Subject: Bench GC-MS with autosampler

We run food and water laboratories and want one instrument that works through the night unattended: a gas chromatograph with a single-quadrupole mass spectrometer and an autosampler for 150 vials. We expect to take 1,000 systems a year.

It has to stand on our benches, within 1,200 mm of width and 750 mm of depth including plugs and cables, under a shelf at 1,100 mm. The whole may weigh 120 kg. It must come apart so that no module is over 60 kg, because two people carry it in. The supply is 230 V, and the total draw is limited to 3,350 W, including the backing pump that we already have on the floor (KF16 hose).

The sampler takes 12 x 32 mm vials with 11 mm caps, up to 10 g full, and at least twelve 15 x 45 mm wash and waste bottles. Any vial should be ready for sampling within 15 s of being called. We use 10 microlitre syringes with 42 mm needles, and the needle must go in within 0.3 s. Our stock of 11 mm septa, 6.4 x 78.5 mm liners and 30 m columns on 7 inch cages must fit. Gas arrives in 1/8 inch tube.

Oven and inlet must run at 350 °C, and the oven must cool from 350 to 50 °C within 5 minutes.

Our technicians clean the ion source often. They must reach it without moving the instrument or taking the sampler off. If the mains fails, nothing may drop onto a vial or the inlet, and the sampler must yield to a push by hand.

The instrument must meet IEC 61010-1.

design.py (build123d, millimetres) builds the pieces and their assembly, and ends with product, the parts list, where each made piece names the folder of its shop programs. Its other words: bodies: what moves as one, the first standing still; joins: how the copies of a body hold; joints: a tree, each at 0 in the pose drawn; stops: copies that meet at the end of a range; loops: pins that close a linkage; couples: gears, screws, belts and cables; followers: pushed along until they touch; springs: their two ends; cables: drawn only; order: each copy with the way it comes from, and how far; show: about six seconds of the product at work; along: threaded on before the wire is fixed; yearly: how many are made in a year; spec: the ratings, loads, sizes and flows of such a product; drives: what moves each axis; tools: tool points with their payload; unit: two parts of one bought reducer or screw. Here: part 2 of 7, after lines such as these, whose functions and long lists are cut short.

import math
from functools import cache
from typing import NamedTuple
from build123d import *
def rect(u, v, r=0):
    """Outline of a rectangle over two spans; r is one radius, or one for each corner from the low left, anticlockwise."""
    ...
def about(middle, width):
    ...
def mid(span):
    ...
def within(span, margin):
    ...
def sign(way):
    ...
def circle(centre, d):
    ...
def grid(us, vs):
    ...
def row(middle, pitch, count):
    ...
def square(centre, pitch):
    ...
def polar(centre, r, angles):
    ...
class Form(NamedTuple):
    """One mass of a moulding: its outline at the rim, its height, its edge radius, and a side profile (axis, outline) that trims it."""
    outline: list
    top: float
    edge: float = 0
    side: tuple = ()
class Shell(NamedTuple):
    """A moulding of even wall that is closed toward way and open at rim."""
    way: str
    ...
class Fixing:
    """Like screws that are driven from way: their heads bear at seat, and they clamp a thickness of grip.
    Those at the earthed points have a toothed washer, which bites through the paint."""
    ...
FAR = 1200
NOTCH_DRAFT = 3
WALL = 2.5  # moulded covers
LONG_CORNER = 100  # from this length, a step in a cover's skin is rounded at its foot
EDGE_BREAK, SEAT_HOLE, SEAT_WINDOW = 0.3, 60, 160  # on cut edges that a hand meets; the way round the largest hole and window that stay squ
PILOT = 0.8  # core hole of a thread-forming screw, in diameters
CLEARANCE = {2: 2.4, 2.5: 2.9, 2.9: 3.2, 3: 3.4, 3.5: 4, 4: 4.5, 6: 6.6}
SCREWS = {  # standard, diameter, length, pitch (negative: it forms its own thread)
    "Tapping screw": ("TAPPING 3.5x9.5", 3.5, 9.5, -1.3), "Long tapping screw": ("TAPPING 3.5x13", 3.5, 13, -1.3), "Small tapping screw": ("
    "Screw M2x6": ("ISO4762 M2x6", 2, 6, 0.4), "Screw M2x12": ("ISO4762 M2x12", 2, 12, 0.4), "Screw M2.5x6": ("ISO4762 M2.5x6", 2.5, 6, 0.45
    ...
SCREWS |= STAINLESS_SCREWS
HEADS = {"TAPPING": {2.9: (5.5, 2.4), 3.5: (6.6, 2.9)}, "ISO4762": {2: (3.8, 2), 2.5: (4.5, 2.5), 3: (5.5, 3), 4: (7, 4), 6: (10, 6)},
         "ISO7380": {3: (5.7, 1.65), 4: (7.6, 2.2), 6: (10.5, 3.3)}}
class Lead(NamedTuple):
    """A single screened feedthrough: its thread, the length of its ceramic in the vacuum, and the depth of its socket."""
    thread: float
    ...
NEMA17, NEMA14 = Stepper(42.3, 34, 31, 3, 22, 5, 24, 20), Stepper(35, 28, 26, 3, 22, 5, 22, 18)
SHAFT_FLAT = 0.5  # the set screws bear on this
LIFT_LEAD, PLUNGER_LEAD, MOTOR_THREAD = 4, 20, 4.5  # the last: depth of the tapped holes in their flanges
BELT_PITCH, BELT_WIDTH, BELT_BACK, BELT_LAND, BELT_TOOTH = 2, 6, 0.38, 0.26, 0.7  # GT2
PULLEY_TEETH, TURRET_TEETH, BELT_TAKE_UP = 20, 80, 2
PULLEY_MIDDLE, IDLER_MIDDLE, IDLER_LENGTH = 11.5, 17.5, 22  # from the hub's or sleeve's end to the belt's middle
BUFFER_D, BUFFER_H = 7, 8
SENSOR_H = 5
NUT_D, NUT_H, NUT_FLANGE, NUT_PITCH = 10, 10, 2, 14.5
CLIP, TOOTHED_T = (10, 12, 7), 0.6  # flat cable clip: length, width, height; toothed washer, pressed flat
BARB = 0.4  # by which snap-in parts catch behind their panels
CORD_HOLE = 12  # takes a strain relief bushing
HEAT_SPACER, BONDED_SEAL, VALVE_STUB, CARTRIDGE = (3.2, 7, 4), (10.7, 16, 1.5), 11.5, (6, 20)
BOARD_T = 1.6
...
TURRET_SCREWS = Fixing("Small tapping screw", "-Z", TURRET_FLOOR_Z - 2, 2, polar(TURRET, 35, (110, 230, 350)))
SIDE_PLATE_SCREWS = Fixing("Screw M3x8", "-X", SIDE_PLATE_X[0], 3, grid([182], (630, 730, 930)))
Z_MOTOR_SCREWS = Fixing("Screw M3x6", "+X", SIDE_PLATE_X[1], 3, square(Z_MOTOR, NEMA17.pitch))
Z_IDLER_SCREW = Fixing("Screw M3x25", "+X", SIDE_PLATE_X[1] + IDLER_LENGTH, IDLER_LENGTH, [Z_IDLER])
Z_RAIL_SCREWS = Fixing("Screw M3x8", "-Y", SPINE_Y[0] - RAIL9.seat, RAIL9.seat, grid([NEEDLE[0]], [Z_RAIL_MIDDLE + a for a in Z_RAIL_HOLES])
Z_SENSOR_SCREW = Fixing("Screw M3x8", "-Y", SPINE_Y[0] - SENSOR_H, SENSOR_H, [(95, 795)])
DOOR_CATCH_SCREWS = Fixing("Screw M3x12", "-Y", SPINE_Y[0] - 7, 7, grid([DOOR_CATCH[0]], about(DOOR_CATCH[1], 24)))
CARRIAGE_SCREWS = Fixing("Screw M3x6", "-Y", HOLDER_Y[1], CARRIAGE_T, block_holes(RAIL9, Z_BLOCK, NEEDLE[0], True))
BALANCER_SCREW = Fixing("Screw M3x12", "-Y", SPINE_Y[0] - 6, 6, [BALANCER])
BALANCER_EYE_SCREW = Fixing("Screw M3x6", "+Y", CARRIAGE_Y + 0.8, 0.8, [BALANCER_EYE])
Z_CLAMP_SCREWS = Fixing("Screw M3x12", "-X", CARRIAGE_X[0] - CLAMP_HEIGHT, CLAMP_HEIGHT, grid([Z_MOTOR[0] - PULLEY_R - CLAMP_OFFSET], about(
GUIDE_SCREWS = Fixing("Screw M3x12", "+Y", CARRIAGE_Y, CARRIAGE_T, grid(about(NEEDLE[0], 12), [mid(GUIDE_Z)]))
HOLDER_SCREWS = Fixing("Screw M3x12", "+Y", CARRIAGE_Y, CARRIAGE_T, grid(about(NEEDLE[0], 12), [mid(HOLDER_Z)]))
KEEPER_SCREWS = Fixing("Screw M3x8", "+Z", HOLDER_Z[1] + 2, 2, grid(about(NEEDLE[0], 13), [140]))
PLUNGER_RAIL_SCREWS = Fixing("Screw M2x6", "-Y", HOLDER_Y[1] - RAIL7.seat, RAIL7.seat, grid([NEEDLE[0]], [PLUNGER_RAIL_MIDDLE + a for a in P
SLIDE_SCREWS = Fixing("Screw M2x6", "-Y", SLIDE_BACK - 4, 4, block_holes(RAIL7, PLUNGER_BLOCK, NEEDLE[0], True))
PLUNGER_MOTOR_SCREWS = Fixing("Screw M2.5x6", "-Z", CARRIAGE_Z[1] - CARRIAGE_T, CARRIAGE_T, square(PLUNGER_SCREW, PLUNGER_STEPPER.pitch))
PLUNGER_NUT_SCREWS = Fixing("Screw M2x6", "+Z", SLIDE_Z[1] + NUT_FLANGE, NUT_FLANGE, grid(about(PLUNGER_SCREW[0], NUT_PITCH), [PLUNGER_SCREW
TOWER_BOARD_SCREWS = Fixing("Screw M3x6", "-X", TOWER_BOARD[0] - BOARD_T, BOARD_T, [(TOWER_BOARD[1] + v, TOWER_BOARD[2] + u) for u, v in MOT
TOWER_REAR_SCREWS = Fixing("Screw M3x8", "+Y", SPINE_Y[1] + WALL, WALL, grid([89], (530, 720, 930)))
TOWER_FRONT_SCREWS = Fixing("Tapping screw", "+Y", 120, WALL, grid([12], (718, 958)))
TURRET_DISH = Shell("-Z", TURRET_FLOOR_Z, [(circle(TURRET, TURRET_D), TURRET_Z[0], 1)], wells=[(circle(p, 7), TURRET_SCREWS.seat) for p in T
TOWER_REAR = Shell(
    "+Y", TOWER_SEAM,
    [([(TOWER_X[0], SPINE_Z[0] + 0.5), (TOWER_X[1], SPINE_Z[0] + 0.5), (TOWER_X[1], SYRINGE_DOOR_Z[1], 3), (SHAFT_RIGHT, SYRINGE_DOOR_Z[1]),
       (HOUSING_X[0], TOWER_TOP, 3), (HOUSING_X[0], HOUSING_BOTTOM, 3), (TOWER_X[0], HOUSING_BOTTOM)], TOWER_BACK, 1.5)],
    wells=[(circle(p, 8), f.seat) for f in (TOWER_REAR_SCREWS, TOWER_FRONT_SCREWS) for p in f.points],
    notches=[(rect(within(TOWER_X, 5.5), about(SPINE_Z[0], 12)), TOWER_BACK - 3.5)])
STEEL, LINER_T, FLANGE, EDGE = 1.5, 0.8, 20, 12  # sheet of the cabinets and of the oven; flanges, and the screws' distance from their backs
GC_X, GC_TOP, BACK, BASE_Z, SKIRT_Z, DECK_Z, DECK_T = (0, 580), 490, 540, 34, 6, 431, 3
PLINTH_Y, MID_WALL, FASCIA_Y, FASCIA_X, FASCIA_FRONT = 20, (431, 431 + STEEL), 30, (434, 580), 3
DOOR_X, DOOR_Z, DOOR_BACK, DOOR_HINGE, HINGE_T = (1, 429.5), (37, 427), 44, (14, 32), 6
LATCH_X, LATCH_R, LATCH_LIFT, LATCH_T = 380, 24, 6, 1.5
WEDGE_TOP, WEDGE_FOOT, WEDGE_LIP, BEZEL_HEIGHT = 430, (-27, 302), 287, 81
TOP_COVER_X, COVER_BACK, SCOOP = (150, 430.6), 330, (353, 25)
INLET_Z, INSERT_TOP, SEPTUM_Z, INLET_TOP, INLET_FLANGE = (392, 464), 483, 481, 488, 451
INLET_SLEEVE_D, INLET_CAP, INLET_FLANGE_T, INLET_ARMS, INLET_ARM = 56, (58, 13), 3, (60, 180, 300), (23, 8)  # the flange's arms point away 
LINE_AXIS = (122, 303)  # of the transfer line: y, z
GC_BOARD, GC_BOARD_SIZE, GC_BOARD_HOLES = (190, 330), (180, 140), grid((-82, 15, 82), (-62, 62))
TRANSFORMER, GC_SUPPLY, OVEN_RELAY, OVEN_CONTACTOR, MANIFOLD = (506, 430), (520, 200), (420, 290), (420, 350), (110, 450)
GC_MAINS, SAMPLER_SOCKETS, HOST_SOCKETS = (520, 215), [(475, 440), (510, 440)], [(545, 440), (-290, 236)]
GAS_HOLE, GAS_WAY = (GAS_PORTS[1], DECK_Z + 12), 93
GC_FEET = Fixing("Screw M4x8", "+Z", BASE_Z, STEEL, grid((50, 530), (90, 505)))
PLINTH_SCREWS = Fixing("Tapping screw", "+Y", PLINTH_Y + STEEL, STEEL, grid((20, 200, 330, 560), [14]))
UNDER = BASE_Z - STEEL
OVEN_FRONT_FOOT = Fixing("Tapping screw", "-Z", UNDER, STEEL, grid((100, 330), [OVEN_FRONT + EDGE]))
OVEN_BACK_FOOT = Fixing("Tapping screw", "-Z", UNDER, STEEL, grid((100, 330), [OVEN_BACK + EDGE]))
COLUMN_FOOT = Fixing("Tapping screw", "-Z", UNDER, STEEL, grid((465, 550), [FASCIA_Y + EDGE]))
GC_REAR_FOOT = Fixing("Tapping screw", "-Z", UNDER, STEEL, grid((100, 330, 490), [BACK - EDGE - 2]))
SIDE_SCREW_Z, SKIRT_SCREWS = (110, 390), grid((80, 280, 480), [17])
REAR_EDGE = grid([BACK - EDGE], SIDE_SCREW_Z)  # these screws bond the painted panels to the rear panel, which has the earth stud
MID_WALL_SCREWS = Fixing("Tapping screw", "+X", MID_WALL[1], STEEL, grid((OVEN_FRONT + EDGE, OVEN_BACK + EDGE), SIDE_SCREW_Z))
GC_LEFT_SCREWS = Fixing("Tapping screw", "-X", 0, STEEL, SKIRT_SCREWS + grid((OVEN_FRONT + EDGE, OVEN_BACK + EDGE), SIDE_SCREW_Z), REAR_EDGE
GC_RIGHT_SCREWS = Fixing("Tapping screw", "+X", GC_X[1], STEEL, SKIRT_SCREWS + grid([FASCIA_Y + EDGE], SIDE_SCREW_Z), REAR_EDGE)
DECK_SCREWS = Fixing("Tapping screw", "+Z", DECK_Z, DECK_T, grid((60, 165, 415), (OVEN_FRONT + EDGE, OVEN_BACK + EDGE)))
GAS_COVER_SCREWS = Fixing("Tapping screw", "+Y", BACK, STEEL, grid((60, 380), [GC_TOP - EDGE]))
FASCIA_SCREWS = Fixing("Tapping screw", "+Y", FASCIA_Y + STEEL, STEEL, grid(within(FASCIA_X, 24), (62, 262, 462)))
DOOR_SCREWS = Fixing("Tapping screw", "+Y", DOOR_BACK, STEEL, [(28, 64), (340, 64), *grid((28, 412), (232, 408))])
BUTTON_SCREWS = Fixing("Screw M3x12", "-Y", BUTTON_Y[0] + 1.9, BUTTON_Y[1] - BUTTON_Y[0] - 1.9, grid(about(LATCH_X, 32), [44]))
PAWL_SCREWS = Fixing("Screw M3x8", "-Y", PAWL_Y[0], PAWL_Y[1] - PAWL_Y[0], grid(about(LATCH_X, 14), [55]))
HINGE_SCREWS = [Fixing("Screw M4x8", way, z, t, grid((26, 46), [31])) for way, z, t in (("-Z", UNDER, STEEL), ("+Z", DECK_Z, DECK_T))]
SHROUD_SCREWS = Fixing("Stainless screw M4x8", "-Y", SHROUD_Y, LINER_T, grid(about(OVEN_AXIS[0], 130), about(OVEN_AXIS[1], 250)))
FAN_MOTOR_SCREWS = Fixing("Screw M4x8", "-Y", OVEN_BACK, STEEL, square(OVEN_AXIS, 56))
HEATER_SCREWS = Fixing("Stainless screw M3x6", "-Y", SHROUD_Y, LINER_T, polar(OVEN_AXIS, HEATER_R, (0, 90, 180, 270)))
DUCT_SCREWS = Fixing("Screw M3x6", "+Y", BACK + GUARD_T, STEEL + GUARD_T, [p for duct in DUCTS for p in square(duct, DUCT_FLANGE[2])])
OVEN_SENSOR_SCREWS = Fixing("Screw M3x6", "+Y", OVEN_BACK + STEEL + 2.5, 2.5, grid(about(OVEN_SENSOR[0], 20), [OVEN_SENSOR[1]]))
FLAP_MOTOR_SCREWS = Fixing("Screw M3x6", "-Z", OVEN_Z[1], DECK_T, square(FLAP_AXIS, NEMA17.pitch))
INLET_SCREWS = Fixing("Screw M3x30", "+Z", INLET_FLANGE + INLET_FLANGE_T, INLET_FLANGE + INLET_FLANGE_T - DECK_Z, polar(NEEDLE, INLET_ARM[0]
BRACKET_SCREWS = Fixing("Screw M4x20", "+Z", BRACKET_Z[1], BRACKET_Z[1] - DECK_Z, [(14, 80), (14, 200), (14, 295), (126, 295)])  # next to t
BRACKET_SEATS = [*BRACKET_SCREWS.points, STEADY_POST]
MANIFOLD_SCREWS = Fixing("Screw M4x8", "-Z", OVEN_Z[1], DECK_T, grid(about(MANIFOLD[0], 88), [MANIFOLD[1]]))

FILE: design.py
GC_BOARD_SCREWS = Fixing("Screw M3x6", "+X", MID_WALL[0] + 8 + BOARD_T, BOARD_T, [(GC_BOARD[0] + u, GC_BOARD[1] + v) for u, v in GC_BOARD_HOLES])
TRANSFORMER_SCREWS = Fixing("Screw M6x8", "-Z", UNDER, STEEL, square(TRANSFORMER, 90))
GC_SUPPLY_SCREWS = Fixing("Screw M4x8", "-Z", UNDER, STEEL, REGULATOR.screws(GC_SUPPLY, True))
RELAY_SCREWS = Fixing("Screw M4x8", "-X", MID_WALL[0], STEEL, RELAY.screws(OVEN_RELAY))
CONTACTOR_SCREWS = Fixing("Screw M4x8", "-X", MID_WALL[0], STEEL, CONTACTOR.screws(OVEN_CONTACTOR))

GC_PLINTH = Shell("-Y", PLINTH_Y, [(rect(GC_X, (4, BASE_Z), 2), 1, 1)], notches=[(rect(about(LATCH_X, 2 * LATCH_R + 4), about(BASE_Z, 10)), 1 + WALL)])
DOOR_SKIN = Shell("-Y", DOOR_BACK, [(rect(DOOR_X, DOOR_Z, 3), 0, 1.5)],
                  notches=[(rect(about(LATCH_X, 2 * LATCH_R + 2), about(DOOR_Z[0], 9)), 3.3), *[(rect((6, 56), about(z, 9)), 3.3) for z in DOOR_Z]])
FASCIA = Shell("-Y", FASCIA_Y, [(rect(FASCIA_X, (BASE_Z + 2, GC_TOP), 1.5), WEDGE_FOOT[0] - 10, 0, (
    "X", [(40, 20), (FASCIA_FRONT, 20), (FASCIA_FRONT, WEDGE_LIP - 2), (WEDGE_FOOT[0] + 2, WEDGE_LIP, 1.5), WEDGE_FOOT, (FASCIA_FRONT, WEDGE_TOP), (FASCIA_FRONT, 500), (40, 500)]))], draft=0.6)
TOP_COVER = Shell("+Z", DECK_Z, [(rect(TOP_COVER_X, (FASCIA_FRONT, COVER_BACK), 3), GC_TOP, 1.5)],
                  windows=[("-Y", rect(about(SCOOP[0], 2 * SCOOP[1]), (DECK_Z - 8, DECK_Z + SCOOP[1]), (0, 0, SCOOP[1], SCOOP[1])), FASCIA_FRONT + 1.9)], wall=3)
INLET_COVER = Shell("+Z", DECK_Z, [(rect((0, TOP_COVER_X[0] - 2), (FASCIA_FRONT, COVER_BACK), 3), BRACKET_Z[0], 1.5)],
                    notches=[(rect(about(GAS_WAY, 16), about(COVER_BACK, 10)), DECK_Z + 4.5)])

# ---------------------------------------------------------------- sizes: mass spectrometer
MS_X, MS_TOP, MS_RIM, MS_SPLIT_X, MS_SPLIT_Z = (-353, -55), 418, 28, -245, 242
MS_INSIDE, MS_WALL_Z = within(MS_X, STEEL), (BASE_Z, MS_TOP - STEEL)
GRILLE_RIBS, GRILLE_PITCH = 30, 6.8
MS_KEY, MS_LAMP, MS_RECESS, MS_RECESS_DEPTH = (-270.5, 15), (-234, 14), (-199, -73), 10
SHELF_X, SHELF_Z = (-216, -58), 241
CHAMBER_X, CHAMBER_Y, CHAMBER_Z, CHAMBER_WALL, CHAMBER_R = (-200, -80), (50, 430), about(LINE_AXIS[1], 124), 14, 24
ANALYSER = (-150, LINE_AXIS[1])
SOURCE_Y, SOURCE_D, SOURCE_LENGTH, MOUNT_T, QUAD_LENGTH, QUAD_WIDTH, RADIATOR_WIDTH = LINE_AXIS[0] - 10, 28, 38, 20, 200, 22, 40
MOUNT_Y = (SOURCE_Y + 30, SOURCE_Y + 30 + QUAD_LENGTH + 24.3)  # the outer faces of the two mounts; the quartz has 0.3 of end play
MOUNT_FOOT, MOUNT_BUSH, LENS_Z, FEEDTHROUGH_D = CHAMBER_X[0] + HEAT_SPACER[2], (34, 9), (20.5, 26.5, 34), 30
MOUNT_SLOT, BUSH_PLAY = (3.6, 4.8), 0.16  # room for the growth of the hot radiator in the mounts' feet, and of the hot source in its zirconia bush
RADIATOR_LENGTH, RADIATOR_PITCH, RADIATOR_RIB, QUAD_HEATER_X = MOUNT_Y[1] - MOUNT_Y[0] - 2 * MOUNT_T, 31, (31, 22), 23.5  # the rib holds the heater and its Pt100 at mid-length
PUMP, PUMP_PORT, VIEWPORT, MS_FAN, MS_FAN_SIZE = (-142, 270), 80, (-147, LINE_AXIS[1]), (-150, 130), (92, 25, 82.5)
CHAMBER_PORTS, HATCH = [(-130, 100), (-170, 100), (-130, 385)], ((-190, -108), (368, 408))  # calibrant and vent valve, which a hand reaches behind the window, and gauge
SIDE_BOARD, FEEDTHROUGH, DYNODE_PORT = [(y, LINE_AXIS[1]) for y in (160, 288, 385)]
RF_PORTS, DETECTOR_PORTS = grid([331], about(LINE_AXIS[1], 30)), grid([DYNODE_PORT[0]], about(LINE_AXIS[1], 62))  # the two phases; the multiplier's 3 kV and its signal
COAXIAL, HIGH_TENSION, PINS_PLUG = Lead(10, 6, 12), Lead(16, 18, 42), 26
COLLAR_D, COLLAR_LENGTH, JACKET_D, JACKET_END, LINE_X, LINE_PLUG = 64, 33, 50, 25, (-133.5, 72), (62, 62)
WELL_D, WELL_WALL, WELL_X, LINE_HEATER_X, LINE_NOSE_D = 14, 0.8, (-127, CHAMBER_X[1] + 8), (-66, 18, 60), 10.5  # the heater: its body, and the end of its nose in the oven's wall
MS_BOARD, MS_BOARD_SIZE, MS_BOARD_CORNERS = (-285, 170), (180, 100), grid((-82, 82), (-42, 42))
MS_BOARD_HOLES, SIDE_BOARD_HOLES = [*MS_BOARD_CORNERS, (15, -42), (0, 42)], [*MS_BOARD_CORNERS, (17.5, -42), (-15, 42)]
MS_SUPPLY, PUMP_DRIVE, HIGH_VOLTAGE, MS_MAINS, FORELINE = (-290, 385), (-95, 430), (-135, 480), (-290, 200), (PUMP[0], 105)
SIDE_PLATE_FACE, ANALYSER_UNITS = CHAMBER_X[0] - 10, grid((-231, -299), [160])  # under the side plate's swing
PLATE_HINGE, LEAF_T, LEAF_LENGTH, KNUCKLE, LEAF_PIN = (SIDE_PLATE_FACE - 3, CHAMBER_Y[1] + 3), 2.5, 90, 18, 5
LID_X, LID_LIP = (MS_SPLIT_X + 0.5, MS_INSIDE[1] - 0.5), 10
EARTH_STUDS = [(x - 40, z + 30) for x, z in (GC_MAINS, MS_MAINS)]

MS_FEET = Fixing("Screw M4x8", "+Z", BASE_Z, STEEL, grid((-320, -88), (68, 500)))
MS_CABLE_HOLE, LINE_LEAD_X = (MS_KEY[0], 62), -31
MS_PLINTH_SCREWS, MS_RECESS_SCREW = [Fixing("Tapping screw", "+Y", MS_RIM + STEEL, STEEL, points) for points in (grid((-293, -215), [14]), [(-120, 18)])]  # a driver passes between the feet
MS_FRONT_FOOT = Fixing("Tapping screw", "-Z", UNDER, STEEL, grid((-280, -130), [MS_RIM + EDGE + 2]))
MS_REAR_FOOT = Fixing("Tapping screw", "-Z", UNDER, STEEL, [], grid((-280, -130), [BACK - EDGE - 2]))
MS_SIDE_SCREWS = grid([MS_RIM + EDGE], SIDE_SCREW_Z)
MS_LEFT_SCREWS = Fixing("Tapping screw", "-X", MS_X[0], STEEL, MS_SIDE_SCREWS + SKIRT_SCREWS, REAR_EDGE)
MS_RIGHT_SCREWS = Fixing("Tapping screw", "+X", MS_X[1], STEEL, MS_SIDE_SCREWS, REAR_EDGE)
LID_SCREWS = Fixing("Tapping screw", "+Y", BACK + STEEL, STEEL, [(LID_X[0] + 25, MS_TOP - 14)], [(LID_X[1] - 25, MS_TOP - 14)])
EARTHED = (GC_LEFT_SCREWS, GC_RIGHT_SCREWS, MS_LEFT_SCREWS, MS_RIGHT_SCREWS, MS_REAR_FOOT, LID_SCREWS)
SHELF_SCREWS = Fixing("Tapping screw", "+Y", BACK, STEEL, grid(within(SHELF_X, 25), [SHELF_Z - 18]))
MS_FRONTS = {"lower": ((MS_X[0], MS_SPLIT_X - 0.5), (BASE_Z, MS_SPLIT_Z - 1)), "upper": ((MS_X[0], MS_SPLIT_X - 0.5), (MS_SPLIT_Z + 1, MS_TOP)),
             "grille": ((MS_SPLIT_X + 0.5, MS_X[1]), (BASE_Z, MS_SPLIT_Z - 1)), "window": ((MS_SPLIT_X + 0.5, MS_X[1]), (MS_SPLIT_Z + 1, MS_TOP))}
MS_FRONT_BOSSES = {name: grid(within(x, 18 if name in ("lower", "upper") else 44), (z[0] + 24, z[1] - 44)) for name, (x, z) in MS_FRONTS.items()}
MS_FRONT_SCREWS = {name: Fixing("Tapping screw", "+Y", MS_RIM + STEEL, STEEL, MS_FRONT_BOSSES[name]) for name in ("lower", "upper", "grille")}
WINDOW_PEGS, WINDOW_MAGNETS, MAGNET = MS_FRONT_BOSSES["window"][::2], MS_FRONT_BOSSES["window"][1::2], (6, 3)  # the window is pulled off by hand
MS_FAN_SCREWS = Fixing("Screw M4x35", "-Y", MS_RIM, STEEL, square(MS_FAN, MS_FAN_SIZE[2]))
CHAMBER_SCREWS = Fixing("Screw M6x8", "-Z", SHELF_Z - 2, 2, grid((-180, -100), (85, 395)))
PUMP_SCREWS = Fixing("Screw M6x16", "-Z", SHELF_Z - 10, 10, square(PUMP, 92))
COVER_PLATE_SCREWS = Fixing("Screw M4x16", "-X", SIDE_PLATE_FACE, 10, grid(within(CHAMBER_Y, 9), within(CHAMBER_Z, 9)))
LEAF_SCREWS = [Fixing("Screw M4x8", way, seat, LEAF_T, grid([u], row(LINE_AXIS[1], 35, 3)))
               for way, seat, u in (("+Y", CHAMBER_Y[1] + LEAF_T, PLATE_HINGE[0] + 27), ("-X", SIDE_PLATE_FACE - LEAF_T, PLATE_HINGE[1] - 22))]
FEEDTHROUGH_SCREWS = Fixing("Screw M3x8", "-X", SIDE_PLATE_FACE - 4, 4, polar(FEEDTHROUGH, 23.5, (45, 135, 225, 315)))
MOUNT_SCREWS = [Fixing("Stainless screw M3x12", "+X", MOUNT_FOOT + 4 + spring, HEAT_SPACER[2] + 4 + spring, grid([y], about(ANALYSER[1], 72)))
                for y, spring in zip(within(MOUNT_Y, MOUNT_T / 2), (0, DISC_SPRING[2]))]  # the rear mount slides under disc springs as the radiator grows
RADIATOR_SCREWS = [Fixing("Stainless screw M3x25", way, y, MOUNT_T - 3.5, square(ANALYSER, RADIATOR_PITCH)) for way, y in zip(("-Y", "+Y"), within(MOUNT_Y, 3.5))]
MAGNET_SCREWS = Fixing("Stainless screw M4x8", "+X", CHAMBER_X[0] + 4, 4, grid([LINE_AXIS[0]], about(ANALYSER[1], 76)))
SOURCE_SCREWS = Fixing("Screw M2x12", "-Y", SOURCE_Y - 8, 8, polar(ANALYSER, 10.5, (135, 315)))
BAND_LUG = (20.5, 3.75)  # the source heater's clamp screw, from the source's axis and the band's end
BAND_SCREW = Fixing("Stainless screw M3x8", "+Z", ANALYSER[1] + 4, 5, [(ANALYSER[0] + BAND_LUG[0], SOURCE_Y - 8 + BAND_LUG[1])])
FILAMENT_SCREWS = [Fixing("Stainless screw M2x6", way, ANALYSER[1] + sign(way) * (SOURCE_D / 2 + 3), 3, [(ANALYSER[0], SOURCE_Y + 4.5)]) for way in ("+Z", "-Z")]
VIEWPORT_SCREWS = Fixing("Screw M4x16", "-Y", CHAMBER_Y[0] - 8, 8, polar(VIEWPORT, 43, (45, 135, 225, 315)))
COLLAR_SCREWS = Fixing("Screw M4x16", "+X", CHAMBER_X[1] + 8, 8, polar(LINE_AXIS, 16, (90, 210, 330)))
SIDE_BOARD_SCREWS = Fixing("Screw M3x6", "-X", SIDE_PLATE_FACE - PILLAR_H - BOARD_T, BOARD_T, [(SIDE_BOARD[0] + u, SIDE_BOARD[1] - v) for u, v in SIDE_BOARD_HOLES])
MS_BOARD_SCREWS = Fixing("Screw M3x6", "+Z", UNDER + 8 + BOARD_T, BOARD_T, [(MS_BOARD[0] - v, MS_BOARD[1] + u) for u, v in MS_BOARD_HOLES])
MS_SUPPLY_SCREWS = Fixing("Screw M4x5", "-Z", UNDER, STEEL, SUPPLY.screws(MS_SUPPLY, True))
PUMP_DRIVE_SCREWS = Fixing("Screw M4x8", "-Z", UNDER, STEEL, PUMP_CONTROLLER.screws(PUMP_DRIVE, True))
HIGH_VOLTAGE_SCREWS = Fixing("Screw M4x8", "-Z", SHELF_Z - 2, 2, MODULE.screws(HIGH_VOLTAGE))
ANALYSER_UNIT_SCREWS = Fixing("Screw M4x8", "-Y", MS_RIM, STEEL, [p for at in ANALYSER_UNITS for p in MODULE.screws(at, True)])


def ms_front(name, front, bevel=0):
    x, z = MS_FRONTS[name]
    if not bevel:
        return Shell("-Y", MS_RIM, [(rect(x, z, 2), front, 1)])
    return Shell("-Y", MS_RIM, [(rect(x, z, 2), front - 10, 0, ("X", [(40, z[0] - 20), (front + 2, z[0] - 20), (front, z[1] - bevel, 10), (front + 40, z[1] + 40 - bevel)]))])


MS_SHELLS = {"lower": ms_front("lower", 2), "upper": ms_front("upper", -2, 8), "grille": ms_front("grille", 2)._replace(wall=3), "window": ms_front("window", -2, 20)}
MS_PLINTH = Shell("-Y", MS_RIM, [([(MS_X[0], 3, 2), (MS_RECESS[0], 3), (mid(MS_RECESS), 13, 250), (MS_RECESS[1], 3), (MS_X[1], 3, 2), (MS_X[1], BASE_Z - 1, 2), (MS_X[0], BASE_Z - 1, 2)], 1)],
                  wells=[(rect(within(MS_RECESS, 1), (-6, 21), 2), MS_RECESS_DEPTH)])


# ---------------------------------------------------------------- features that many pieces share
# An outline is a list of corners (u, v) or (u, v, radius); across X they are (y, z), across Y (x, z), across Z (x, y).

CUT, KEEP = Mode.SUBTRACT, Mode.INTERSECT


def spot(axis, u, v, w):
    return Vector({"X": (w, u, v), "Y": (u, w, v), "Z": (u, v, w)}[axis[-1]])


def toward(way):
    return spot(way, 0, 0, sign(way))


def place(at, way="+Z", x=None):
    """A place whose z points along way, and whose x along x."""
    return Location(Plane(at, x_dir=toward(x or ("+Y" if way[-1] == "X" else "+X")), z_dir=toward(way)))


def contour(axis, outline, w):
    """The outline as a wire at height w, with its corners rounded."""
    points, radii = [spot(axis, *c[:2], w) for c in outline], [c[2] if len(c) > 2 else 0 for c in outline]
    if len(points) == 4 and all(abs((points[k] - points[k - 1]).length - 2 * radii[k]) < 1e-6 for k in range(4)):
        return Wire.make_circle(radii[0], Plane(place((points[0] + points[2]) / 2, axis[-1])))
    corners = []
    for before, p, after, r in zip([points[-1], *points], points, [*points[1:], points[0]], radii):
        a, b = (before - p).normalized(), (after - p).normalized()
        half = math.acos(max(-1, min(1, a.dot(b)))) / 2
        corners.append((p + a * (r / math.tan(half)), p + (a + b).normalized() * (r / math.sin(half) - r), p + b * (r / math.tan(half))) if r else (p, None, p))
    edges = []
    for (start, middle, end), (following, _, _) in zip(corners, [*corners[1:], corners[0]]):
        edges += [Edge.make_three_point_arc(start, middle, end)] if middle is not None else []
        edges += [Edge.make_line(end, following)] if (following - end).length > 1e-6 else []
    return Wire(edges)


def inset(outline, by, least=0.4):
    """The outline moved inward; by is one distance, or a function of a side's inward normal and the corner. Round corners keep the least radius."""
    points = [Vector(*c[:2]) for c in outline]
    turn = math.copysign(1, sum(a.cross(b).Z for a, b in zip(points, [*points[1:], points[0]])))
    moved = []
    for before, p, after, c in zip([points[-1], *points], points, [*points[1:], points[0]], outline):
        m, n = [Vector(-d.Y, d.X).normalized() * turn for d in (p - before, after - p)]
        a, b = (by(m, p), by(n, p)) if callable(by) else (by, by)
        cross = m.cross(n).Z
        r = c[2] if len(c) > 2 else 0
        r = r if callable(by) or not r else max(r - by * math.copysign(1, cross * turn), least)
        moved.append((p.X + (a * n.Y - b * m.Y) / cross, p.Y + (b * m.X - a * n.X) / cross, r))
    return moved


def prism(axis, outline, span, mode=Mode.ADD):
    extrude(Face(contour(axis, outline, min(span))), amount=abs(span[1] - span[0]), dir=spot(axis, 0, 0, 1), mode=mode)


def prisms(axis, outlines, span, mode=CUT):
    extrude([Face(contour(axis, o, min(span))) for o in outlines], amount=abs(span[1] - span[0]), dir=spot(axis, 0, 0, 1), mode=mode)


def block(x, y, z, mode=Mode.ADD):
    with Locations((mid(x), mid(y), mid(z))):
        Box(abs(x[1] - x[0]), abs(y[1] - y[0]), abs(z[1] - z[0]), mode=mode)


def rods(axis, centres, d, span, mode=Mode.ADD):
    with Locations(*[place(spot(axis, u, v, mid(span)), axis[-1]) for u, v in centres]):
        Cylinder(d / 2, abs(span[1] - span[0]), mode=mode)


def holes(axis, centres, d, span):
    rods(axis, centres, d, span, CUT)


def lead_ins(centres, d, z, size):
    """Chamfers at the mouths of upright pockets."""
    with Locations(*[(*p, z - size - 0.2) for p in centres]):
        Cone(d / 2 - 0.2, d / 2 + size + 0.2, size + 0.4, align=(Align.CENTER, Align.CENTER, Align.MIN), mode=CUT)


def turned(profile, mode=Mode.ADD):
    """A profile of corners (radius, z), revolved about z."""
    revolve(Face(contour("Y", profile, 0)), Axis.Z, mode=mode)


def pan(way, face, u, v, t, u0=0, u1=0, v0=0, v1=0):
    """A sheet whose outer face lies at face, with flanges that point along way, bent at an inner radius of t.
    u0, u1, v0, v1: the flange on that edge, as its height or as (height, from, to)."""
    s, names = sign(way), [a for a in "XYZ" if a != way[-1]]
    flat = [(u[0] + 2 * t * bool(u0), u[1] - 2 * t * bool(u1)), (v[0] + 2 * t * bool(v0), v[1] - 2 * t * bool(v1))]
    prism(way, rect(*flat), (face, face + s * t))
    for k, edge, out, flange in ((0, u[0], -1, u0), (0, u[1], 1, u1), (1, v[0], -1, v0), (1, v[1], 1, v1)):
        if flange:
            height, *span = flange if isinstance(flange, tuple) else (flange, *flat[1 - k])
            section = [(edge - out * a, face + s * b, r) for a, b, r in ((2 * t, 0, 0), (0, 0, 2 * t), (0, height, 0), (t, height, 0), (t, t, t), (2 * t, t, 0))]
            prism(names[1 - k], section if names[k] < way[-1] else [(b, a, r) for a, b, r in section], span)


def strip(axis, path, t, span):
    """A strip bent along path, its middle line, at an inner radius of t."""
    points, sides = [Vector(*p) for p in path], ([], [])
    normals = [Vector(a.Y - b.Y, b.X - a.X).normalized() for a, b in zip(points, points[1:])]
    for p, m, n in zip(points, [normals[0], *normals], [*normals, normals[-1]]):
        for side, s in zip(sides, (1, -1)):
            q, bend = p + (m + n) * (s * t / 2 / (1 + m.dot(n))), m.cross(n).Z * s
            side.append((q.X, q.Y, 0 if abs(bend) < 1e-9 else t if bend > 0 else 2 * t))
    prism(axis, sides[0] + sides[1][::-1], span)


def drafted(way, outline, start, end, draft, at=None, edge=0, least=0.4):
    """A prism from start to end that has the outline at height at, narrows along way, and has its far edge rounded."""
    slope, at = math.tan(math.radians(draft)) * sign(way), start if at is None else at
    solid = Solid.make_loft([contour(way, inset(outline, slope * (w - at), least), w) for w in (start, end)], ruled=True)
    return solid.fillet(edge, solid.faces().sort_by(Axis((0, 0, 0), toward(way)))[-1].edges()) if edge > 0.6 else solid


def shell_forms(shell, depth=0, least=0.4):
    """The solids that make up a moulding's body, depth under its skin."""
    s, solids = sign(shell.way), []
    for outline, top, edge, side in (Form(*f) for f in shell.forms):
        solid = drafted(shell.way, inset(outline, depth), shell.rim - s * bool(depth), top - s * depth, shell.draft, shell.rim, edge - depth, least)
        if side:
            axis, profile = side
            k = [a for a in "XYZ" if a != axis].index(shell.way[-1])
            lean = lambda normal, p: math.tan(math.radians(shell.draft)) * s * (tuple(p)[k] - shell.rim) * (abs(tuple(normal)[k]) < 1e-6)
            solid &= Solid.extrude(Face(contour(axis, inset(inset(profile, lean), depth, least), -FAR)), spot(axis, 0, 0, 2 * FAR))
        solids += solid.solids()
    return solids


def shell_wells(shell, depth=0):
    s = sign(shell.way)
    top = max(s * f[1] for f in shell.forms) * s + s
    return [drafted(shell.way, inset(outline, -depth), floor - s * depth, top, -shell.draft, floor) for outline, floor in shell.wells]


def shell_notches(shell):
    return [drafted(shell.way, outline, shell.rim - sign(shell.way), top, NOTCH_DRAFT, top) for outline, top in shell.notches]


def shell_windows(shell):
    return [drafted(way, outline, floor, floor + sign(way) * 30, -1) for way, outline, floor in shell.windows]


def sharp_edges(solid, way=None, side=1):
    """The sharp outer (side 1) or inner (-1) edges of a solid, each with its two faces; with way, not those of the face that lies last against it."""
    first, sharp = {}, {}
    for face in solid.faces().sort_by(Axis((0, 0, 0), toward(way)))[1:] if way else solid.faces():
        for edge in face.edges():
            other = first.setdefault(edge, face)
            if side * face.normal_at(edge @ 0.5).cross(other.normal_at(edge @ 0.5)).dot(edge % 0.5) > 0.5:
                sharp[edge] = (face, other)
    return sharp

def long_corners(part):
    """The long inner corners that are left on a moulding's skin."""
    return ShapeList(edge for edge in sharp_edges(part, side=-1) if edge.length > LONG_CORNER)


def brushed(part):
    """A panel or tube that is too large to tumble, with its cut edges broken by brush; the holes that seat screws and fittings stay square."""
    round_about = {edge: wire.length for face in part.faces() for wire in face.inner_wires() for edge in wire.edges()}
    openings, burrs = [], []
    for edge, faces in sharp_edges(part).items():
        if edge in round_about or edge.is_closed:
            openings += [edge] * (round_about.get(edge, edge.length) > (SEAT_HOLE if edge.is_closed else SEAT_WINDOW))
        elif edge.geom_type == GeomType.LINE and edge.length > 2 * STEEL:
            p, (m, n) = edge @ 0, [face.normal_at(edge @ 0.5) * EDGE_BREAK for face in faces]
            burrs.append(Solid.extrude(Face(Wire.make_polygon([p + m - 2 * n, p + m + n, p + n - 2 * m])), edge @ 1 - p))
    part = part.chamfer(EDGE_BREAK, None, openings) if openings else part
    return part.cut(*burrs) if burrs else part


def hollow(shell):
    """The wall of a moulding, with its wells, notches and side windows."""
    s, r = sign(shell.way), shell.inner * shell.wall
    for form in shell_forms(shell):
        add(form)
    for form in shell_forms(shell, shell.wall, r + 0.4):
        with BuildPart(mode=Mode.PRIVATE) as room:
            add(form)
            if shell.wells:
                add(shell_wells(shell._replace(wells=shell.wells + shell.pads), shell.wall), mode=CUT)
            if r and (edges := list(sharp_edges(room.part, shell.way))):
                fillet(edges, r)
        add(room.part, mode=CUT)
    for outline, floor in shell.wells:
        if 0 < s * (shell.rim - floor) + shell.wall < FAR / 10:  # a well that reaches past the rim
            add(drafted(shell.way, inset(outline, -shell.wall), floor - s * shell.wall, shell.rim + s, -shell.draft, floor))
    if cutters := shell_wells(shell) + shell_notches(shell) + shell_windows(shell):
        add(cutters, mode=CUT)


def bosses(fixing, wall):
    """Drafted bosses from the clamped face to the inner face of a moulding at wall, cored for thread-forming screws."""
    s, (d, _, _) = sign(fixing.way), SCREWS[fixing.screw][1:]
    start = fixing.seat - s * fixing.grip
    add([drafted(fixing.way, circle(p, 1.8 * d), start, wall - s, 0.55) for p in fixing.points])
    add([drafted(fixing.way, circle(p, PILOT * d), start, start - s * min(abs(start - wall), 10 * PILOT * d), -0.55) for p in fixing.points], mode=CUT)


def clearance(*fixings):
    for f in fixings:
        holes(f.way, f.points, CLEARANCE[SCREWS[f.screw][1]], (f.seat + sign(f.way) * 0.5, f.seat - sign(f.way) * (f.grip + 0.5)))


def take_up(centre, d, along):
    return rect(*[about(c, d + BELT_TAKE_UP * (k == along)) for k, c in enumerate(centre)], d / 2)


def motor_seat(f, m, along):
    """Slots for a motor's pilot and screws: it is pushed along u (0) or v (1) to tension its belt."""
    middle = [sum(c) / 4 for c in zip(*f.points)]
    prisms(f.way, [take_up(middle, m.pilot + 0.5, along), *[take_up(p, CLEARANCE[m.thread], along) for p in f.points]], (f.seat, f.seat - sign(f.way) * f.grip))


def tapped(*fixings, through=0):
    """The threaded holes of fixings; blind ones are drilled two pitches deeper than they are tapped."""
    for f in fixings:
        (d, length, pitch), s = SCREWS[f.screw][1:], sign(f.way)
        start, end = f.seat - s * f.grip, f.seat - s * max(length + 1.5 * abs(pitch), f.grip + through)
        holes(f.way, f.points, d if pitch > 0 else PILOT * d, (start, end))
        if pitch > 0 and not through:
            holes(f.way, f.points, d - pitch, (start, end - s * 2 * pitch))


# ---------------------------------------------------------------- standard parts
@cache
def make_screw(name):
    standard, d, length, pitch = SCREWS[name]
    kind = standard.split()[0]
    head, high = HEADS[kind][d]
    tip = [(0, -length), (0.1 * d, -length), (d / 2, 0.8 * d - length)] if pitch < 0 else [(0, -length), (0.38 * d, -length), (d / 2, 0.12 * d - length)]
    crown = [(head / 2, 0.9 * high), (0.45 * head, high)] if kind == "ISO4762" else [(head / 2, 0.3 * high), (0.42 * head, 0.7 * high), (0.33 * head, high)]
    with BuildPart() as screw:
        turned([*tip, (d / 2, 0), (head / 2, 0), *crown, (0, high)])
        with BuildSketch(Plane.XY.offset(high)):
            if pitch < 0:
                Rectangle(d, 0.25 * d)
                Rectangle(0.25 * d, d)
            else:
                RegularPolygon({2: 1.5, 2.5: 2, 3: 2.5, 4: 3, 6: 5}[d] / 2 if kind == "ISO4762" else {3: 2, 4: 2.5, 6: 4}[d] / 2, 6, major_radius=False)
        extrude(amount=-0.55 * high, mode=CUT)
    return screw.part


@cache
def make_ring(bore, outside, length):
    """A washer, sleeve, seal, standoff or bearing ring."""
    with BuildPart() as ring:
        turned(rect((bore / 2, outside / 2), (0, length)))
    return ring.part


@cache
def make_dowel(d, length):
    with BuildPart() as dowel:
        turned([(0, 0), (0.4 * d, 0), (d / 2, 0.15 * d), (d / 2, length - 0.15 * d), (0.4 * d, length), (0, length)])
    return dowel.part


@cache
def make_set_screw(length):
    with BuildPart() as screw:
        turned([(0, -length), (1.15, -length), (1.5, 0.35 - length), (1.5, 0), (0, 0)])
        with BuildSketch():
            RegularPolygon(0.75, 6, major_radius=False)
        extrude(amount=-1.5, mode=CUT)
    return screw.part


@cache
def make_e_clip():
    with BuildPart() as clip:
        turned(rect((1.15, 3), (0, 0.6)))
        block((0, 3), about(0, 1.9), (0, 0.6), CUT)
    return clip.part


@cache
def make_stepper_case(m):
    """The flange's face lies on z = 0, the body below it."""
    with BuildPart() as case:
        block(about(0, m.side), about(0, m.side), (-m.length, 0))
        chamfer(case.edges().filter_by(Axis.Z), 0.1 * m.side)
        rods("Z", [(0, 0)], m.pilot, (0, 2))
        holes("Z", [(0, 0)], m.shaft + 0.1, (6 - m.length, 2))
        holes("Z", [(0, 0)], 0.62 * m.side, (9 - m.length, -8))  # the rotor's room
        holes("Z", square((0, 0), m.pitch), m.thread, (-MOTOR_THREAD, 0))
    return case.part


@cache
def make_stepper_rotor(m):
    with BuildPart() as rotor:
        rods("Z", [(0, 0)], m.shaft, (6.1 - m.length, m.reach))
        rods("Z", [(0, 0)], 0.62 * m.side - 0.4, (9.1 - m.length, -8.1))
        chamfer(rotor.edges().group_by(Axis.Z)[-1], 0.3)
        if m.flat:
            block((m.shaft / 2 - SHAFT_FLAT, m.shaft), about(0, m.shaft), (m.reach - m.flat, m.reach), CUT)
    return rotor.part


@cache
def make_lead_nut(bore):
    with BuildPart() as nut:
        rods("Z", [(0, 0)], NUT_D, (0, NUT_H))
        prism("Z", rect(about(0, NUT_PITCH + 5), about(0, NUT_D + 0.4), 3), (NUT_H, NUT_H + NUT_FLANGE))
        holes("Z", [(0, 0)], bore, (0, NUT_H + NUT_FLANGE))
        holes("Z", grid(about(0, NUT_PITCH), [0]), CLEARANCE[2], (NUT_H, NUT_H + NUT_FLANGE))
    return nut.part


def rail_section(rail, play):
    w, h = rail.width / 2 + play, rail.height
    half = [(w, -play), (w, 0.45 * h), (w - 0.8, 0.58 * h), (w - 0.8, 0.68 * h), (w, 0.8 * h), (w, h + play)]
    return half + [(-y, z) for y, z in half[::-1]]


@cache
def make_rail(rail, travel, screws):
    """Cut to the travel of its block, along x, with its underside on z = 0."""
    d = rail.holes[2]
    with BuildPart() as bar:
        prism("X", rail_section(rail, 0), about(0, math.floor(travel[1] - travel[0] + rail.block[0] - 0.4)))
        holes("Z", grid(screws, [0]), CLEARANCE[d], (0, rail.height))
        holes("Z", grid(screws, [0]), 2 * d + 0.1, (rail.seat, rail.height))
    return bar.part


@cache
def make_rail_block(rail):
    with BuildPart() as carriage:
        block(about(0, rail.block[0] - 10), about(0, rail.block[1]), (2, rail.top))
        block(about(0, rail.block[0]), about(0, rail.block[1] - 0.6), (2, rail.top - 0.4))  # end caps
        prism("X", rail_section(rail, 0.04), about(0, 40), CUT)
        holes("Z", block_holes(rail, 0, 0), rail.holes[2], (rail.top - 1.5 * rail.holes[2], rail.top))
    return carriage.part


def toothed_wheel(teeth, middle):
    r = teeth * BELT_PITCH / (2 * math.pi) - BELT_LAND
    step = 360 / teeth
    prism("Z", [polar((0, 0), r - depth, [(k + at) * step])[0] for k in range(teeth) for at, depth in ((-0.36, 0), (-0.28, 0.8), (0.28, 0.8), (0.36, 0))], about(middle, 7))
    for side in (-4, 4):
        rods("Z", [(0, 0)], round(2 * r + 3.8), about(middle + side, 1))


@cache
def make_pulley(teeth, bore, boss=0):
    """Its hub's end lies on z = 0; the set screw points along x."""
    with BuildPart() as pulley:
        rods("Z", [(0, 0)], 16, (0, 7))
        toothed_wheel(teeth, PULLEY_MIDDLE)
        if boss:
            rods("Z", [(0, 0)], bore + 2.5, (-boss, 0))
            holes("Z", [(0, -INDEX_R)], 6, (0, 16))
        holes("Z", [(0, 0)], bore, (-boss, 16))
        holes("X", [(0, 3.5)], 3, (0, 8))
    return pulley.part


@cache
def make_idler():
    with BuildPart() as idler:
        toothed_wheel(PULLEY_TEETH, IDLER_MIDDLE)
        holes("Z", [(0, 0)], 6.1, (0, IDLER_LENGTH))
        holes("Z", [(0, 0)], 8, (IDLER_LENGTH - 0.6, IDLER_LENGTH))
    return idler.part


@cache
def make_idler_sleeve():
    with BuildPart() as sleeve:
        turned([(1.6, 0), (4, 0), (4, 12.9), (3, 12.9), (3, IDLER_LENGTH - 0.5), (3.8, IDLER_LENGTH - 0.5), (3.8, IDLER_LENGTH), (1.6, IDLER_LENGTH)])
    return sleeve.part


def belt_loop(distance, radii, out):
    """A loop round two wheels on the x axis, out from their pitch circles."""
    with BuildSketch(mode=Mode.PRIVATE) as loop:
        lean = math.degrees(math.asin((radii[0] - radii[1]) / distance))
        (a, b), (c, d) = [polar((x, 0), r + out, (90 - lean, lean - 90)) for x, r in zip((0, distance), radii)]
        with BuildLine():
            ThreePointArc(a, (-radii[0] - out, 0), b)
            Line(b, d)
            ThreePointArc(d, (distance + radii[1] + out, 0), c)
            Line(c, a)
        make_face()
    return loop.sketch


@cache
def make_belt(distance, teeth=(PULLEY_TEETH, PULLEY_TEETH)):
    # the teeth are left off
    radii = [n * BELT_PITCH / (2 * math.pi) for n in teeth]
    with BuildPart() as belt:
        extrude(belt_loop(distance, radii, BELT_BACK), amount=BELT_WIDTH / 2, both=True)
        extrude(belt_loop(distance, radii, -BELT_LAND), amount=BELT_WIDTH / 2, both=True, mode=CUT)
    return belt.part


@cache
def make_buffer():
    with BuildPart() as buffer:
        turned([(0, -3), (1.5, -3), (1.5, 0), (BUFFER_D / 2, 0), (BUFFER_D / 2, BUFFER_H, 0.5), (0, BUFFER_H)])
    return buffer.part


@cache
def make_sensor():
    with BuildPart() as sensor:
        prism("Z", rect((-4, 12), about(0, 8), (3, 1, 1, 3)), (0, SENSOR_H))
        holes("Z", [(0, 0)], 3.2, (0, SENSOR_H))
        holes("Z", [(6.5, 0), (9.5, 0)], 2, (SENSOR_H - 0.5, SENSOR_H))
    return sensor.part


@cache
def make_cable_clip():
    """Stuck down on z = 0; the cables run through it along x."""
    length, width, high = CLIP
    with BuildPart() as clip:
        prism("X", rect(about(0, width), (0, high), (0, 0, 1, 1)), about(0, length))
        prism("X", rect(about(0, width - 3), (1.2, high - 1.2), 0.5), about(0, length), CUT)
    return clip.part


@cache
def make_toothed_washer(bore, outside):
    with BuildPart() as washer:
        turned(rect((bore / 2, outside / 2), (0, TOOTHED_T)))
        with PolarLocations(outside / 2, 10):
            Box(1.6, 0.6, 4 * TOOTHED_T, mode=CUT)
    return washer.part


@cache
def make_lamp(d):
    """A panel lamp or tiny button that snaps into a hole of 2.5."""
    with BuildPart() as lamp:
        turned([(0, -5), (1, -5), (1.25 + BARB, -3), (1.15, -3), (1.15, 0), (d / 2, 0), (d / 2, 0.8, 0.5), (0, 0.8)])
        block(about(0, 1), about(0, 4), (-5, -0.4), CUT)
    return lamp.part


def make_square_lamp(side):
    with BuildPart() as lamp:
        add(make_lamp(side))
        prism("Z", rect(about(0, side), about(0, side), 0.5), (0, 0.8))
    return lamp.part


def snap_body(width, height, depth, panel):
    """The body of a snap-in part for a cut-out of width and height, with a sprung barb at each end."""
    edge = width / 2
    block(about(0, width - 0.3), about(0, height - 0.3), (-depth, 0))
    for s in (-1, 1):
        block((s * (edge - 2), s * edge), about(0, height), (3 - depth, 0), CUT)
        prism("Y", [(s * x, z) for x, z in ((edge - 0.95, 2 - depth), (edge - 0.15, 2 - depth), (edge - 0.15, -panel - 3), (edge + BARB, -panel - 0.1), (edge - 0.15, -panel - 0.1),
                                            (edge - 0.15, -0.5), (edge - 0.95, -0.5))], about(0, height - 1.5))


@cache
def make_key(width, height, depth, panel):
    """A snap-in panel switch; its cut-out is 2 smaller than its cap."""
    with BuildPart() as key:
        prism("Z", rect(about(0, width), about(0, height), 1.5), (0, 3))
        chamfer(key.edges().group_by(Axis.Z)[-1], 0.8)
        snap_body(width - 2, height - 2, depth, panel)
    return key.part


@cache
def make_grommet(hole, bore, panel):
    """The panel's outer face lies on z = 0."""
    r, lip = hole / 2, hole / 2 + (2.5 if hole > 12 else 2)
    with BuildPart() as grommet:
        turned([(bore / 2, -panel - 2, 0.4), (lip, -panel - 2, 0.8), (lip, -panel), (r, -panel), (r, 0), (lip, 0), (lip, 2, 0.8), (bore / 2, 2, 0.4)])
    return grommet.part


@cache
def make_cord_grip():
    """Its head lies on z = 0; its two halves close on a cord of 6."""
    r = CORD_HOLE / 2
    with BuildPart() as grip:
        turned([(3, -10), (r - 0.9, -10), (r + BARB, -3.2), (r - 0.1, -3.2), (r - 0.1, 0), (7.5, 0), (7.5, 6, 0.8), (3, 6)])
        block(about(0, 16), about(0, 1.2), (-10, 3), CUT)
    return grip.part


@cache
def make_nut(d, flats, high):
    with BuildPart() as nut:
        with BuildSketch():
            RegularPolygon(flats / 2, 6, major_radius=False)
            Circle(d / 2, mode=CUT)
        extrude(amount=high)
    return nut.part


@cache
def make_thumbscrew(d, length):
    with BuildPart() as screw:
        rods("Z", [(0, 0)], d, (-length, 0))
        rods("Z", [(0, 0)], 3 * d, (0, 4))
        holes("Z", polar((0, 0), 1.5 * d + 0.2, range(0, 360, 30)), 1, (0, 4))
    return screw.part


@cache
def make_pillar():
    with BuildPart() as pillar:
        with BuildSketch():
            RegularPolygon(2.5, 6, major_radius=False)
        extrude(amount=PILLAR_H)
        rods("Z", [(0, 0)], 3, (-6, 0))
        holes("Z", [(0, 0)], 3, (PILLAR_H - 6, PILLAR_H))
    return pillar.part


@cache
def make_board(size, points):
    with BuildPart() as board:
        prism("Z", rect(about(0, size[0]), about(0, size[1]), 2), (0, BOARD_T))
        holes("Z", points, 3.2, (0, BOARD_T))
    return board.part


def make_motion_board():
    return make_board(MOTION_BOARD, tuple(MOTION_HOLES))


# ---------------------------------------------------------------- tray
def make_tray_bracket():
    (x0, x1), (y0, y1), (u, v), r = BRACKET_X, BRACKET_Y, NEEDLE, INLET_SLEEVE_D / 2 + 2
    with BuildPart() as bracket:
        prism("Z", [(x0, y0, 8), (2, y0, 4), (2, 12, 4), (x1, 12, 8), (x1, v - r, 3), (u - r, v - r, r), (u - r, v + r + 10, 20), (x1, v + r + 10, 3),  # round the inlet and its gas lines
                    (x1, y1, 8), (x0, y1, 8)], BRACKET_Z)
        prism("Z", [(x0 + 30, y0 + 45, 15), (-150, mid(BRACKET_Y) - 30, 20), (-150, mid(BRACKET_Y) + 30, 20), (x0 + 30, y1 - 45, 15)], BRACKET_Z, CUT)
        holes("Z", X_BRIDGE_SCREWS.points, 8, BRACKET_Z)  # room for the tips of the tray's screws
        holes("Z", [POST], 8.4, BRACKET_Z)
        holes("Z", [STEADY_POST], CLEARANCE[4], BRACKET_Z)
        tapped(TRAY_BOLTS, BRACKET_COVER_SCREWS, SHIELD_SCREWS, FAN_WALL_SCREWS, through=BRACKET_Z[1] - BRACKET_Z[0])
        clearance(BRACKET_SCREWS)
    return bracket.part


def make_bracket_cover():
    with BuildPart() as cover:
        hollow(BRACKET_COVER)
        prism("Z", [(29, 36, 12), (98, 36, 12), (131, 100, 12), (131, 210, 4), (29, 210, 4)], (TRAY_Z[1] - 5, TRAY_Z[1]), CUT)  # under the tower's foot
        prisms("Z", [rect((30, 100), about(y, 4), 2) for y in row(295, 9, 5)], (TRAY_Z[1] - 5, TRAY_Z[1]))  # the inlet fan draws through these
        clearance(BRACKET_COVER_SCREWS)
    return cover.part


def make_inlet_shield():
    """Leads the fan's air onto the inlet's nuts, and stands between them and the turret's belt and the cover."""
    (x0, x1), high = SHIELD_X, SHIELD_TOP - BRACKET_Z[1]
    with BuildPart() as shield:
        pan("+Z", BRACKET_Z[1], SHIELD_X, SHIELD_Y, SHIELD_T, u0=high, u1=high)
        for wall, end in zip(((x0, x0 + SHIELD_T), (x1 - SHIELD_T, x1)), SHIELD_EARS):
            prism("X", rect((end, SHIELD_Y[0]), (INLET_FLANGE + INLET_CAP[1] + 1, SHIELD_TOP), (2, 0, 0, 2)), wall)
        holes("Z", [POST], 19, about(BRACKET_Z[1], 4))
        clearance(SHIELD_SCREWS)
    return shield.part


def make_inlet_fan_wall():
    """Parts the bracket cover's room, so that the fan draws fresh air."""
    y, z = FAN_WALL_Y[0] + FAN_WALL_T / 2, BRACKET_Z[1] + FAN_WALL_T / 2
    with BuildPart() as wall:
        strip("X", [(FAN_WALL_Y[1], z), (y, z), (y, TRAY_Z[1] - WALL - 1.2)], FAN_WALL_T, FAN_WALL_X)
        holes("Y", [INLET_FAN], INLET_FAN_SIZE[0] - 3, about(y, FAN_WALL_T))
        tapped(INLET_FAN_SCREWS, through=FAN_WALL_T)
        clearance(FAN_WALL_SCREWS)
    return wall.part


def make_tray_frame():
    x, y, bend = FRAME_X, FRAME_Y, 2 * FRAME_T
    with BuildPart() as frame:
        pan("+Z", BRACKET_Z[1], x, y, FRAME_T, u0=(26, X_RAILS[0] + 12, y[1] - bend), u1=26, v0=(26, x[0] + bend, -135), v1=26)
        block((x[0], x[0] + bend), about(X_RAILS[0], 16), (BRACKET_Z[1], FRAME_FLOOR))  # under the buffer
        prism("Z", rect((-265, -110), (85, 170), 15), (BRACKET_Z[1], FRAME_FLOOR), CUT)
        holes("Z", X_BUFFERS, 3, (BRACKET_Z[1], FRAME_FLOOR))
        holes("Y", [(TRAY_SOCKET_X, TRAY_SOCKET_Z)], CORD_HOLE, about(y[1], 8))
        clearance(TRAY_BOLTS, TRAY_BASE_SCREWS)
        tapped(X_RAIL_SCREWS, X_BRIDGE_SCREWS, X_IDLER_SCREW, X_SENSOR_SCREW, through=FRAME_T)
    return frame.part


def make_tray_base():
    under = lambda z: (z - WALL - 0.3, z + 1)
    with BuildPart() as base:
        hollow(TRAY_BASE)
        fillet(long_corners(base.part).filter_by_position(Axis.Z, *about(RACK_FLOOR, 1)), RACK_WELL_R)
        fillet(long_corners(base.part), WALL / 2)
        core = drafted("+Z", RAIL_CORE, RACK_FLOOR - 2 * WALL, DECK_TOP - WALL, TRAY_BASE.draft, RACK_FLOOR)
        add(core.fillet(RAIL_CORE_R, list(sharp_edges(core, "+Z"))), mode=CUT)
        bosses(TRAY_BASE_SCREWS, TRAY_Z[1] - WALL)
        bosses(TRAY_BOARD_SCREWS, HUMP_TOP - WALL)
        pegs, (d, high) = [(x + u, mid(RACK_Y) + v) for x in RACKS for u, v in RACK_PEGS], RACK_PEG
        add([drafted("+Z", circle(p, d), RACK_FLOOR - 1, RACK_FLOOR + high, 3, RACK_FLOOR, 0.8) for p in pegs])
        add([drafted("+Z", circle(p, d - 4), RACK_FLOOR, RACK_FLOOR + high + 1, -1) for p in pegs], mode=CUT)
        travel = (SLED_X[0] + GANTRY_RANGE[0] - 6, SLED_X[1] + GANTRY_RANGE[1] + 2)
        prisms("Z", [rect(travel, about(y, 9), 2) for y in within(SLED_Y, 1.5)], under(TRAY_Z[1]))  # the gantry's legs run in these
        holes("Z", TRAY_BOLTS.points, 12, under(RACK_FLOOR))
        prism("Z", rect(about(STATION[0], 54), about(STATION[1], 44), 4), under(HUMP_TOP - 2), CUT)
        add([drafted("-Z", circle(p, 7), HUMP_TOP - 3, HUMP_TOP - 10, 1) for p in STATION_SCREWS.points])
        tapped(STATION_SCREWS)
        clearance(TRAY_COVER_SCREWS)
        holes("Z", [(RACK_SENSOR[0], TRAY_COVER_Y[0] + 19)], 6, under(DECK_TOP))
        holes("Y", TRAY_LAMPS, 2.5, about(TRAY_Y[0], 10))
        holes("Y", [(TRAY_SOCKET_X, TRAY_SOCKET_Z)], CORD_HOLE + 4, about(TRAY_Y[1], 10))
    return base.part


def make_station_cover():
    with BuildPart() as cover:
        prism("Z", rect(about(STATION[0], 90), about(STATION[1], 60), 5), (HUMP_TOP - 2, HUMP_TOP))
        clearance(STATION_SCREWS)
    return cover.part


def make_tray_cover():
    with BuildPart() as cover:
        hollow(TRAY_COVER)
        bosses(TRAY_COVER_SCREWS, TRAY_COVER_TOP - WALL)
    return cover.part


def make_rack_sensor():
    with BuildPart() as sensor:
        block(about(0, 8), (0.5, 14), (0, RACK_SENSOR[1] + 5 - DECK_TOP))
    return sensor.part


def rack_notch():
    """The arch in a rack's front, by which a finger lifts it off its pegs."""
    (width, high), front = RACK_NOTCH, (RACK_Y[0] - RACK_Y[1]) / 2
    arch = [(-width / 2 - 0.5, -1), (width / 2 + 0.5, -1), (width / 2 - 0.5, high, 10), (0.5 - width / 2, high, 10)]
    leaning = drafted("+Z", rect(about(0, 2 * width), about(front + 4, 11)), -1, high + 1, NOTCH_DRAFT)
    return Solid.extrude(Face(contour("Y", arch, front - 2)), (0, 5, 0)) & leaning


@cache
def make_rack():
    front, top, post = (RACK_Y[0] - RACK_Y[1]) / 2, RACK_TOP - RACK_FLOOR, RACK_POST - RACK_FLOOR
    with BuildPart() as rack:
        hollow(RACK)
        lead_ins(RACK_POCKETS, VIAL_POCKET + 2 * (top - RACK_POCKET_FLOOR) * math.tan(math.radians(RACK.draft)), top, POCKET_LEAD)
        add(rack_notch(), mode=CUT)
        add([drafted("+Z", rect(about(side * 42.5, 8), about(front + y, 1.8)), top - 0.5, post, 1) for side in (-1, 1) for y in (1.8, 5.5)])  # the label stands between these
    return rack.part


@cache
def make_rack_label():
    with BuildPart() as label:
        prism("Z", rect(about(0, 88), (0, 6.5), 1), (0, 2))
    return label.part


def make_sled():
    y0, y1 = within(SLED_Y, SLED_T / 2)
    floor = SLED_Z + SLED_T / 2
    with BuildPart() as sled:
        strip("X", [(y0, SLED_TOP), (y0, floor), (y1, floor), (y1, SLED_TOP)], SLED_T, SLED_X)
        prism("Z", rect((SLED_X[0] - 10, X_CLAMP - 11), about(X_IDLER[1], 24), 4), about(floor, 4), CUT)  # passes the idler
        clearance(SLED_SCREWS, *BEAM_SCREWS)
        tapped(X_CLAMP_SCREWS, through=SLED_T)
    return sled.part


def make_motor_bridge():
    (x, y), foot, top = X_MOTOR, FRAME_FLOOR + 1, X_MOTOR_Z - 1
    with BuildPart() as bridge:
        strip("X", [(y - 50, foot), (y - 30, foot), (y - 30, top), (y + 30, top), (y + 30, foot), (y + 50, foot)], 2, about(x, 26))
        prism("Z", rect(about(x, 42), about(y, 44), 3), about(top, 2))
        holes("Z", [X_MOTOR], NEMA17.pilot + 0.5, about(top, 2))
        clearance(X_MOTOR_SCREWS)
        prisms("Z", [take_up(p, CLEARANCE[3], 0) for p in X_BRIDGE_SCREWS.points], about(foot, 2))  # the bridge is pushed along these to tension the belt
    return bridge.part
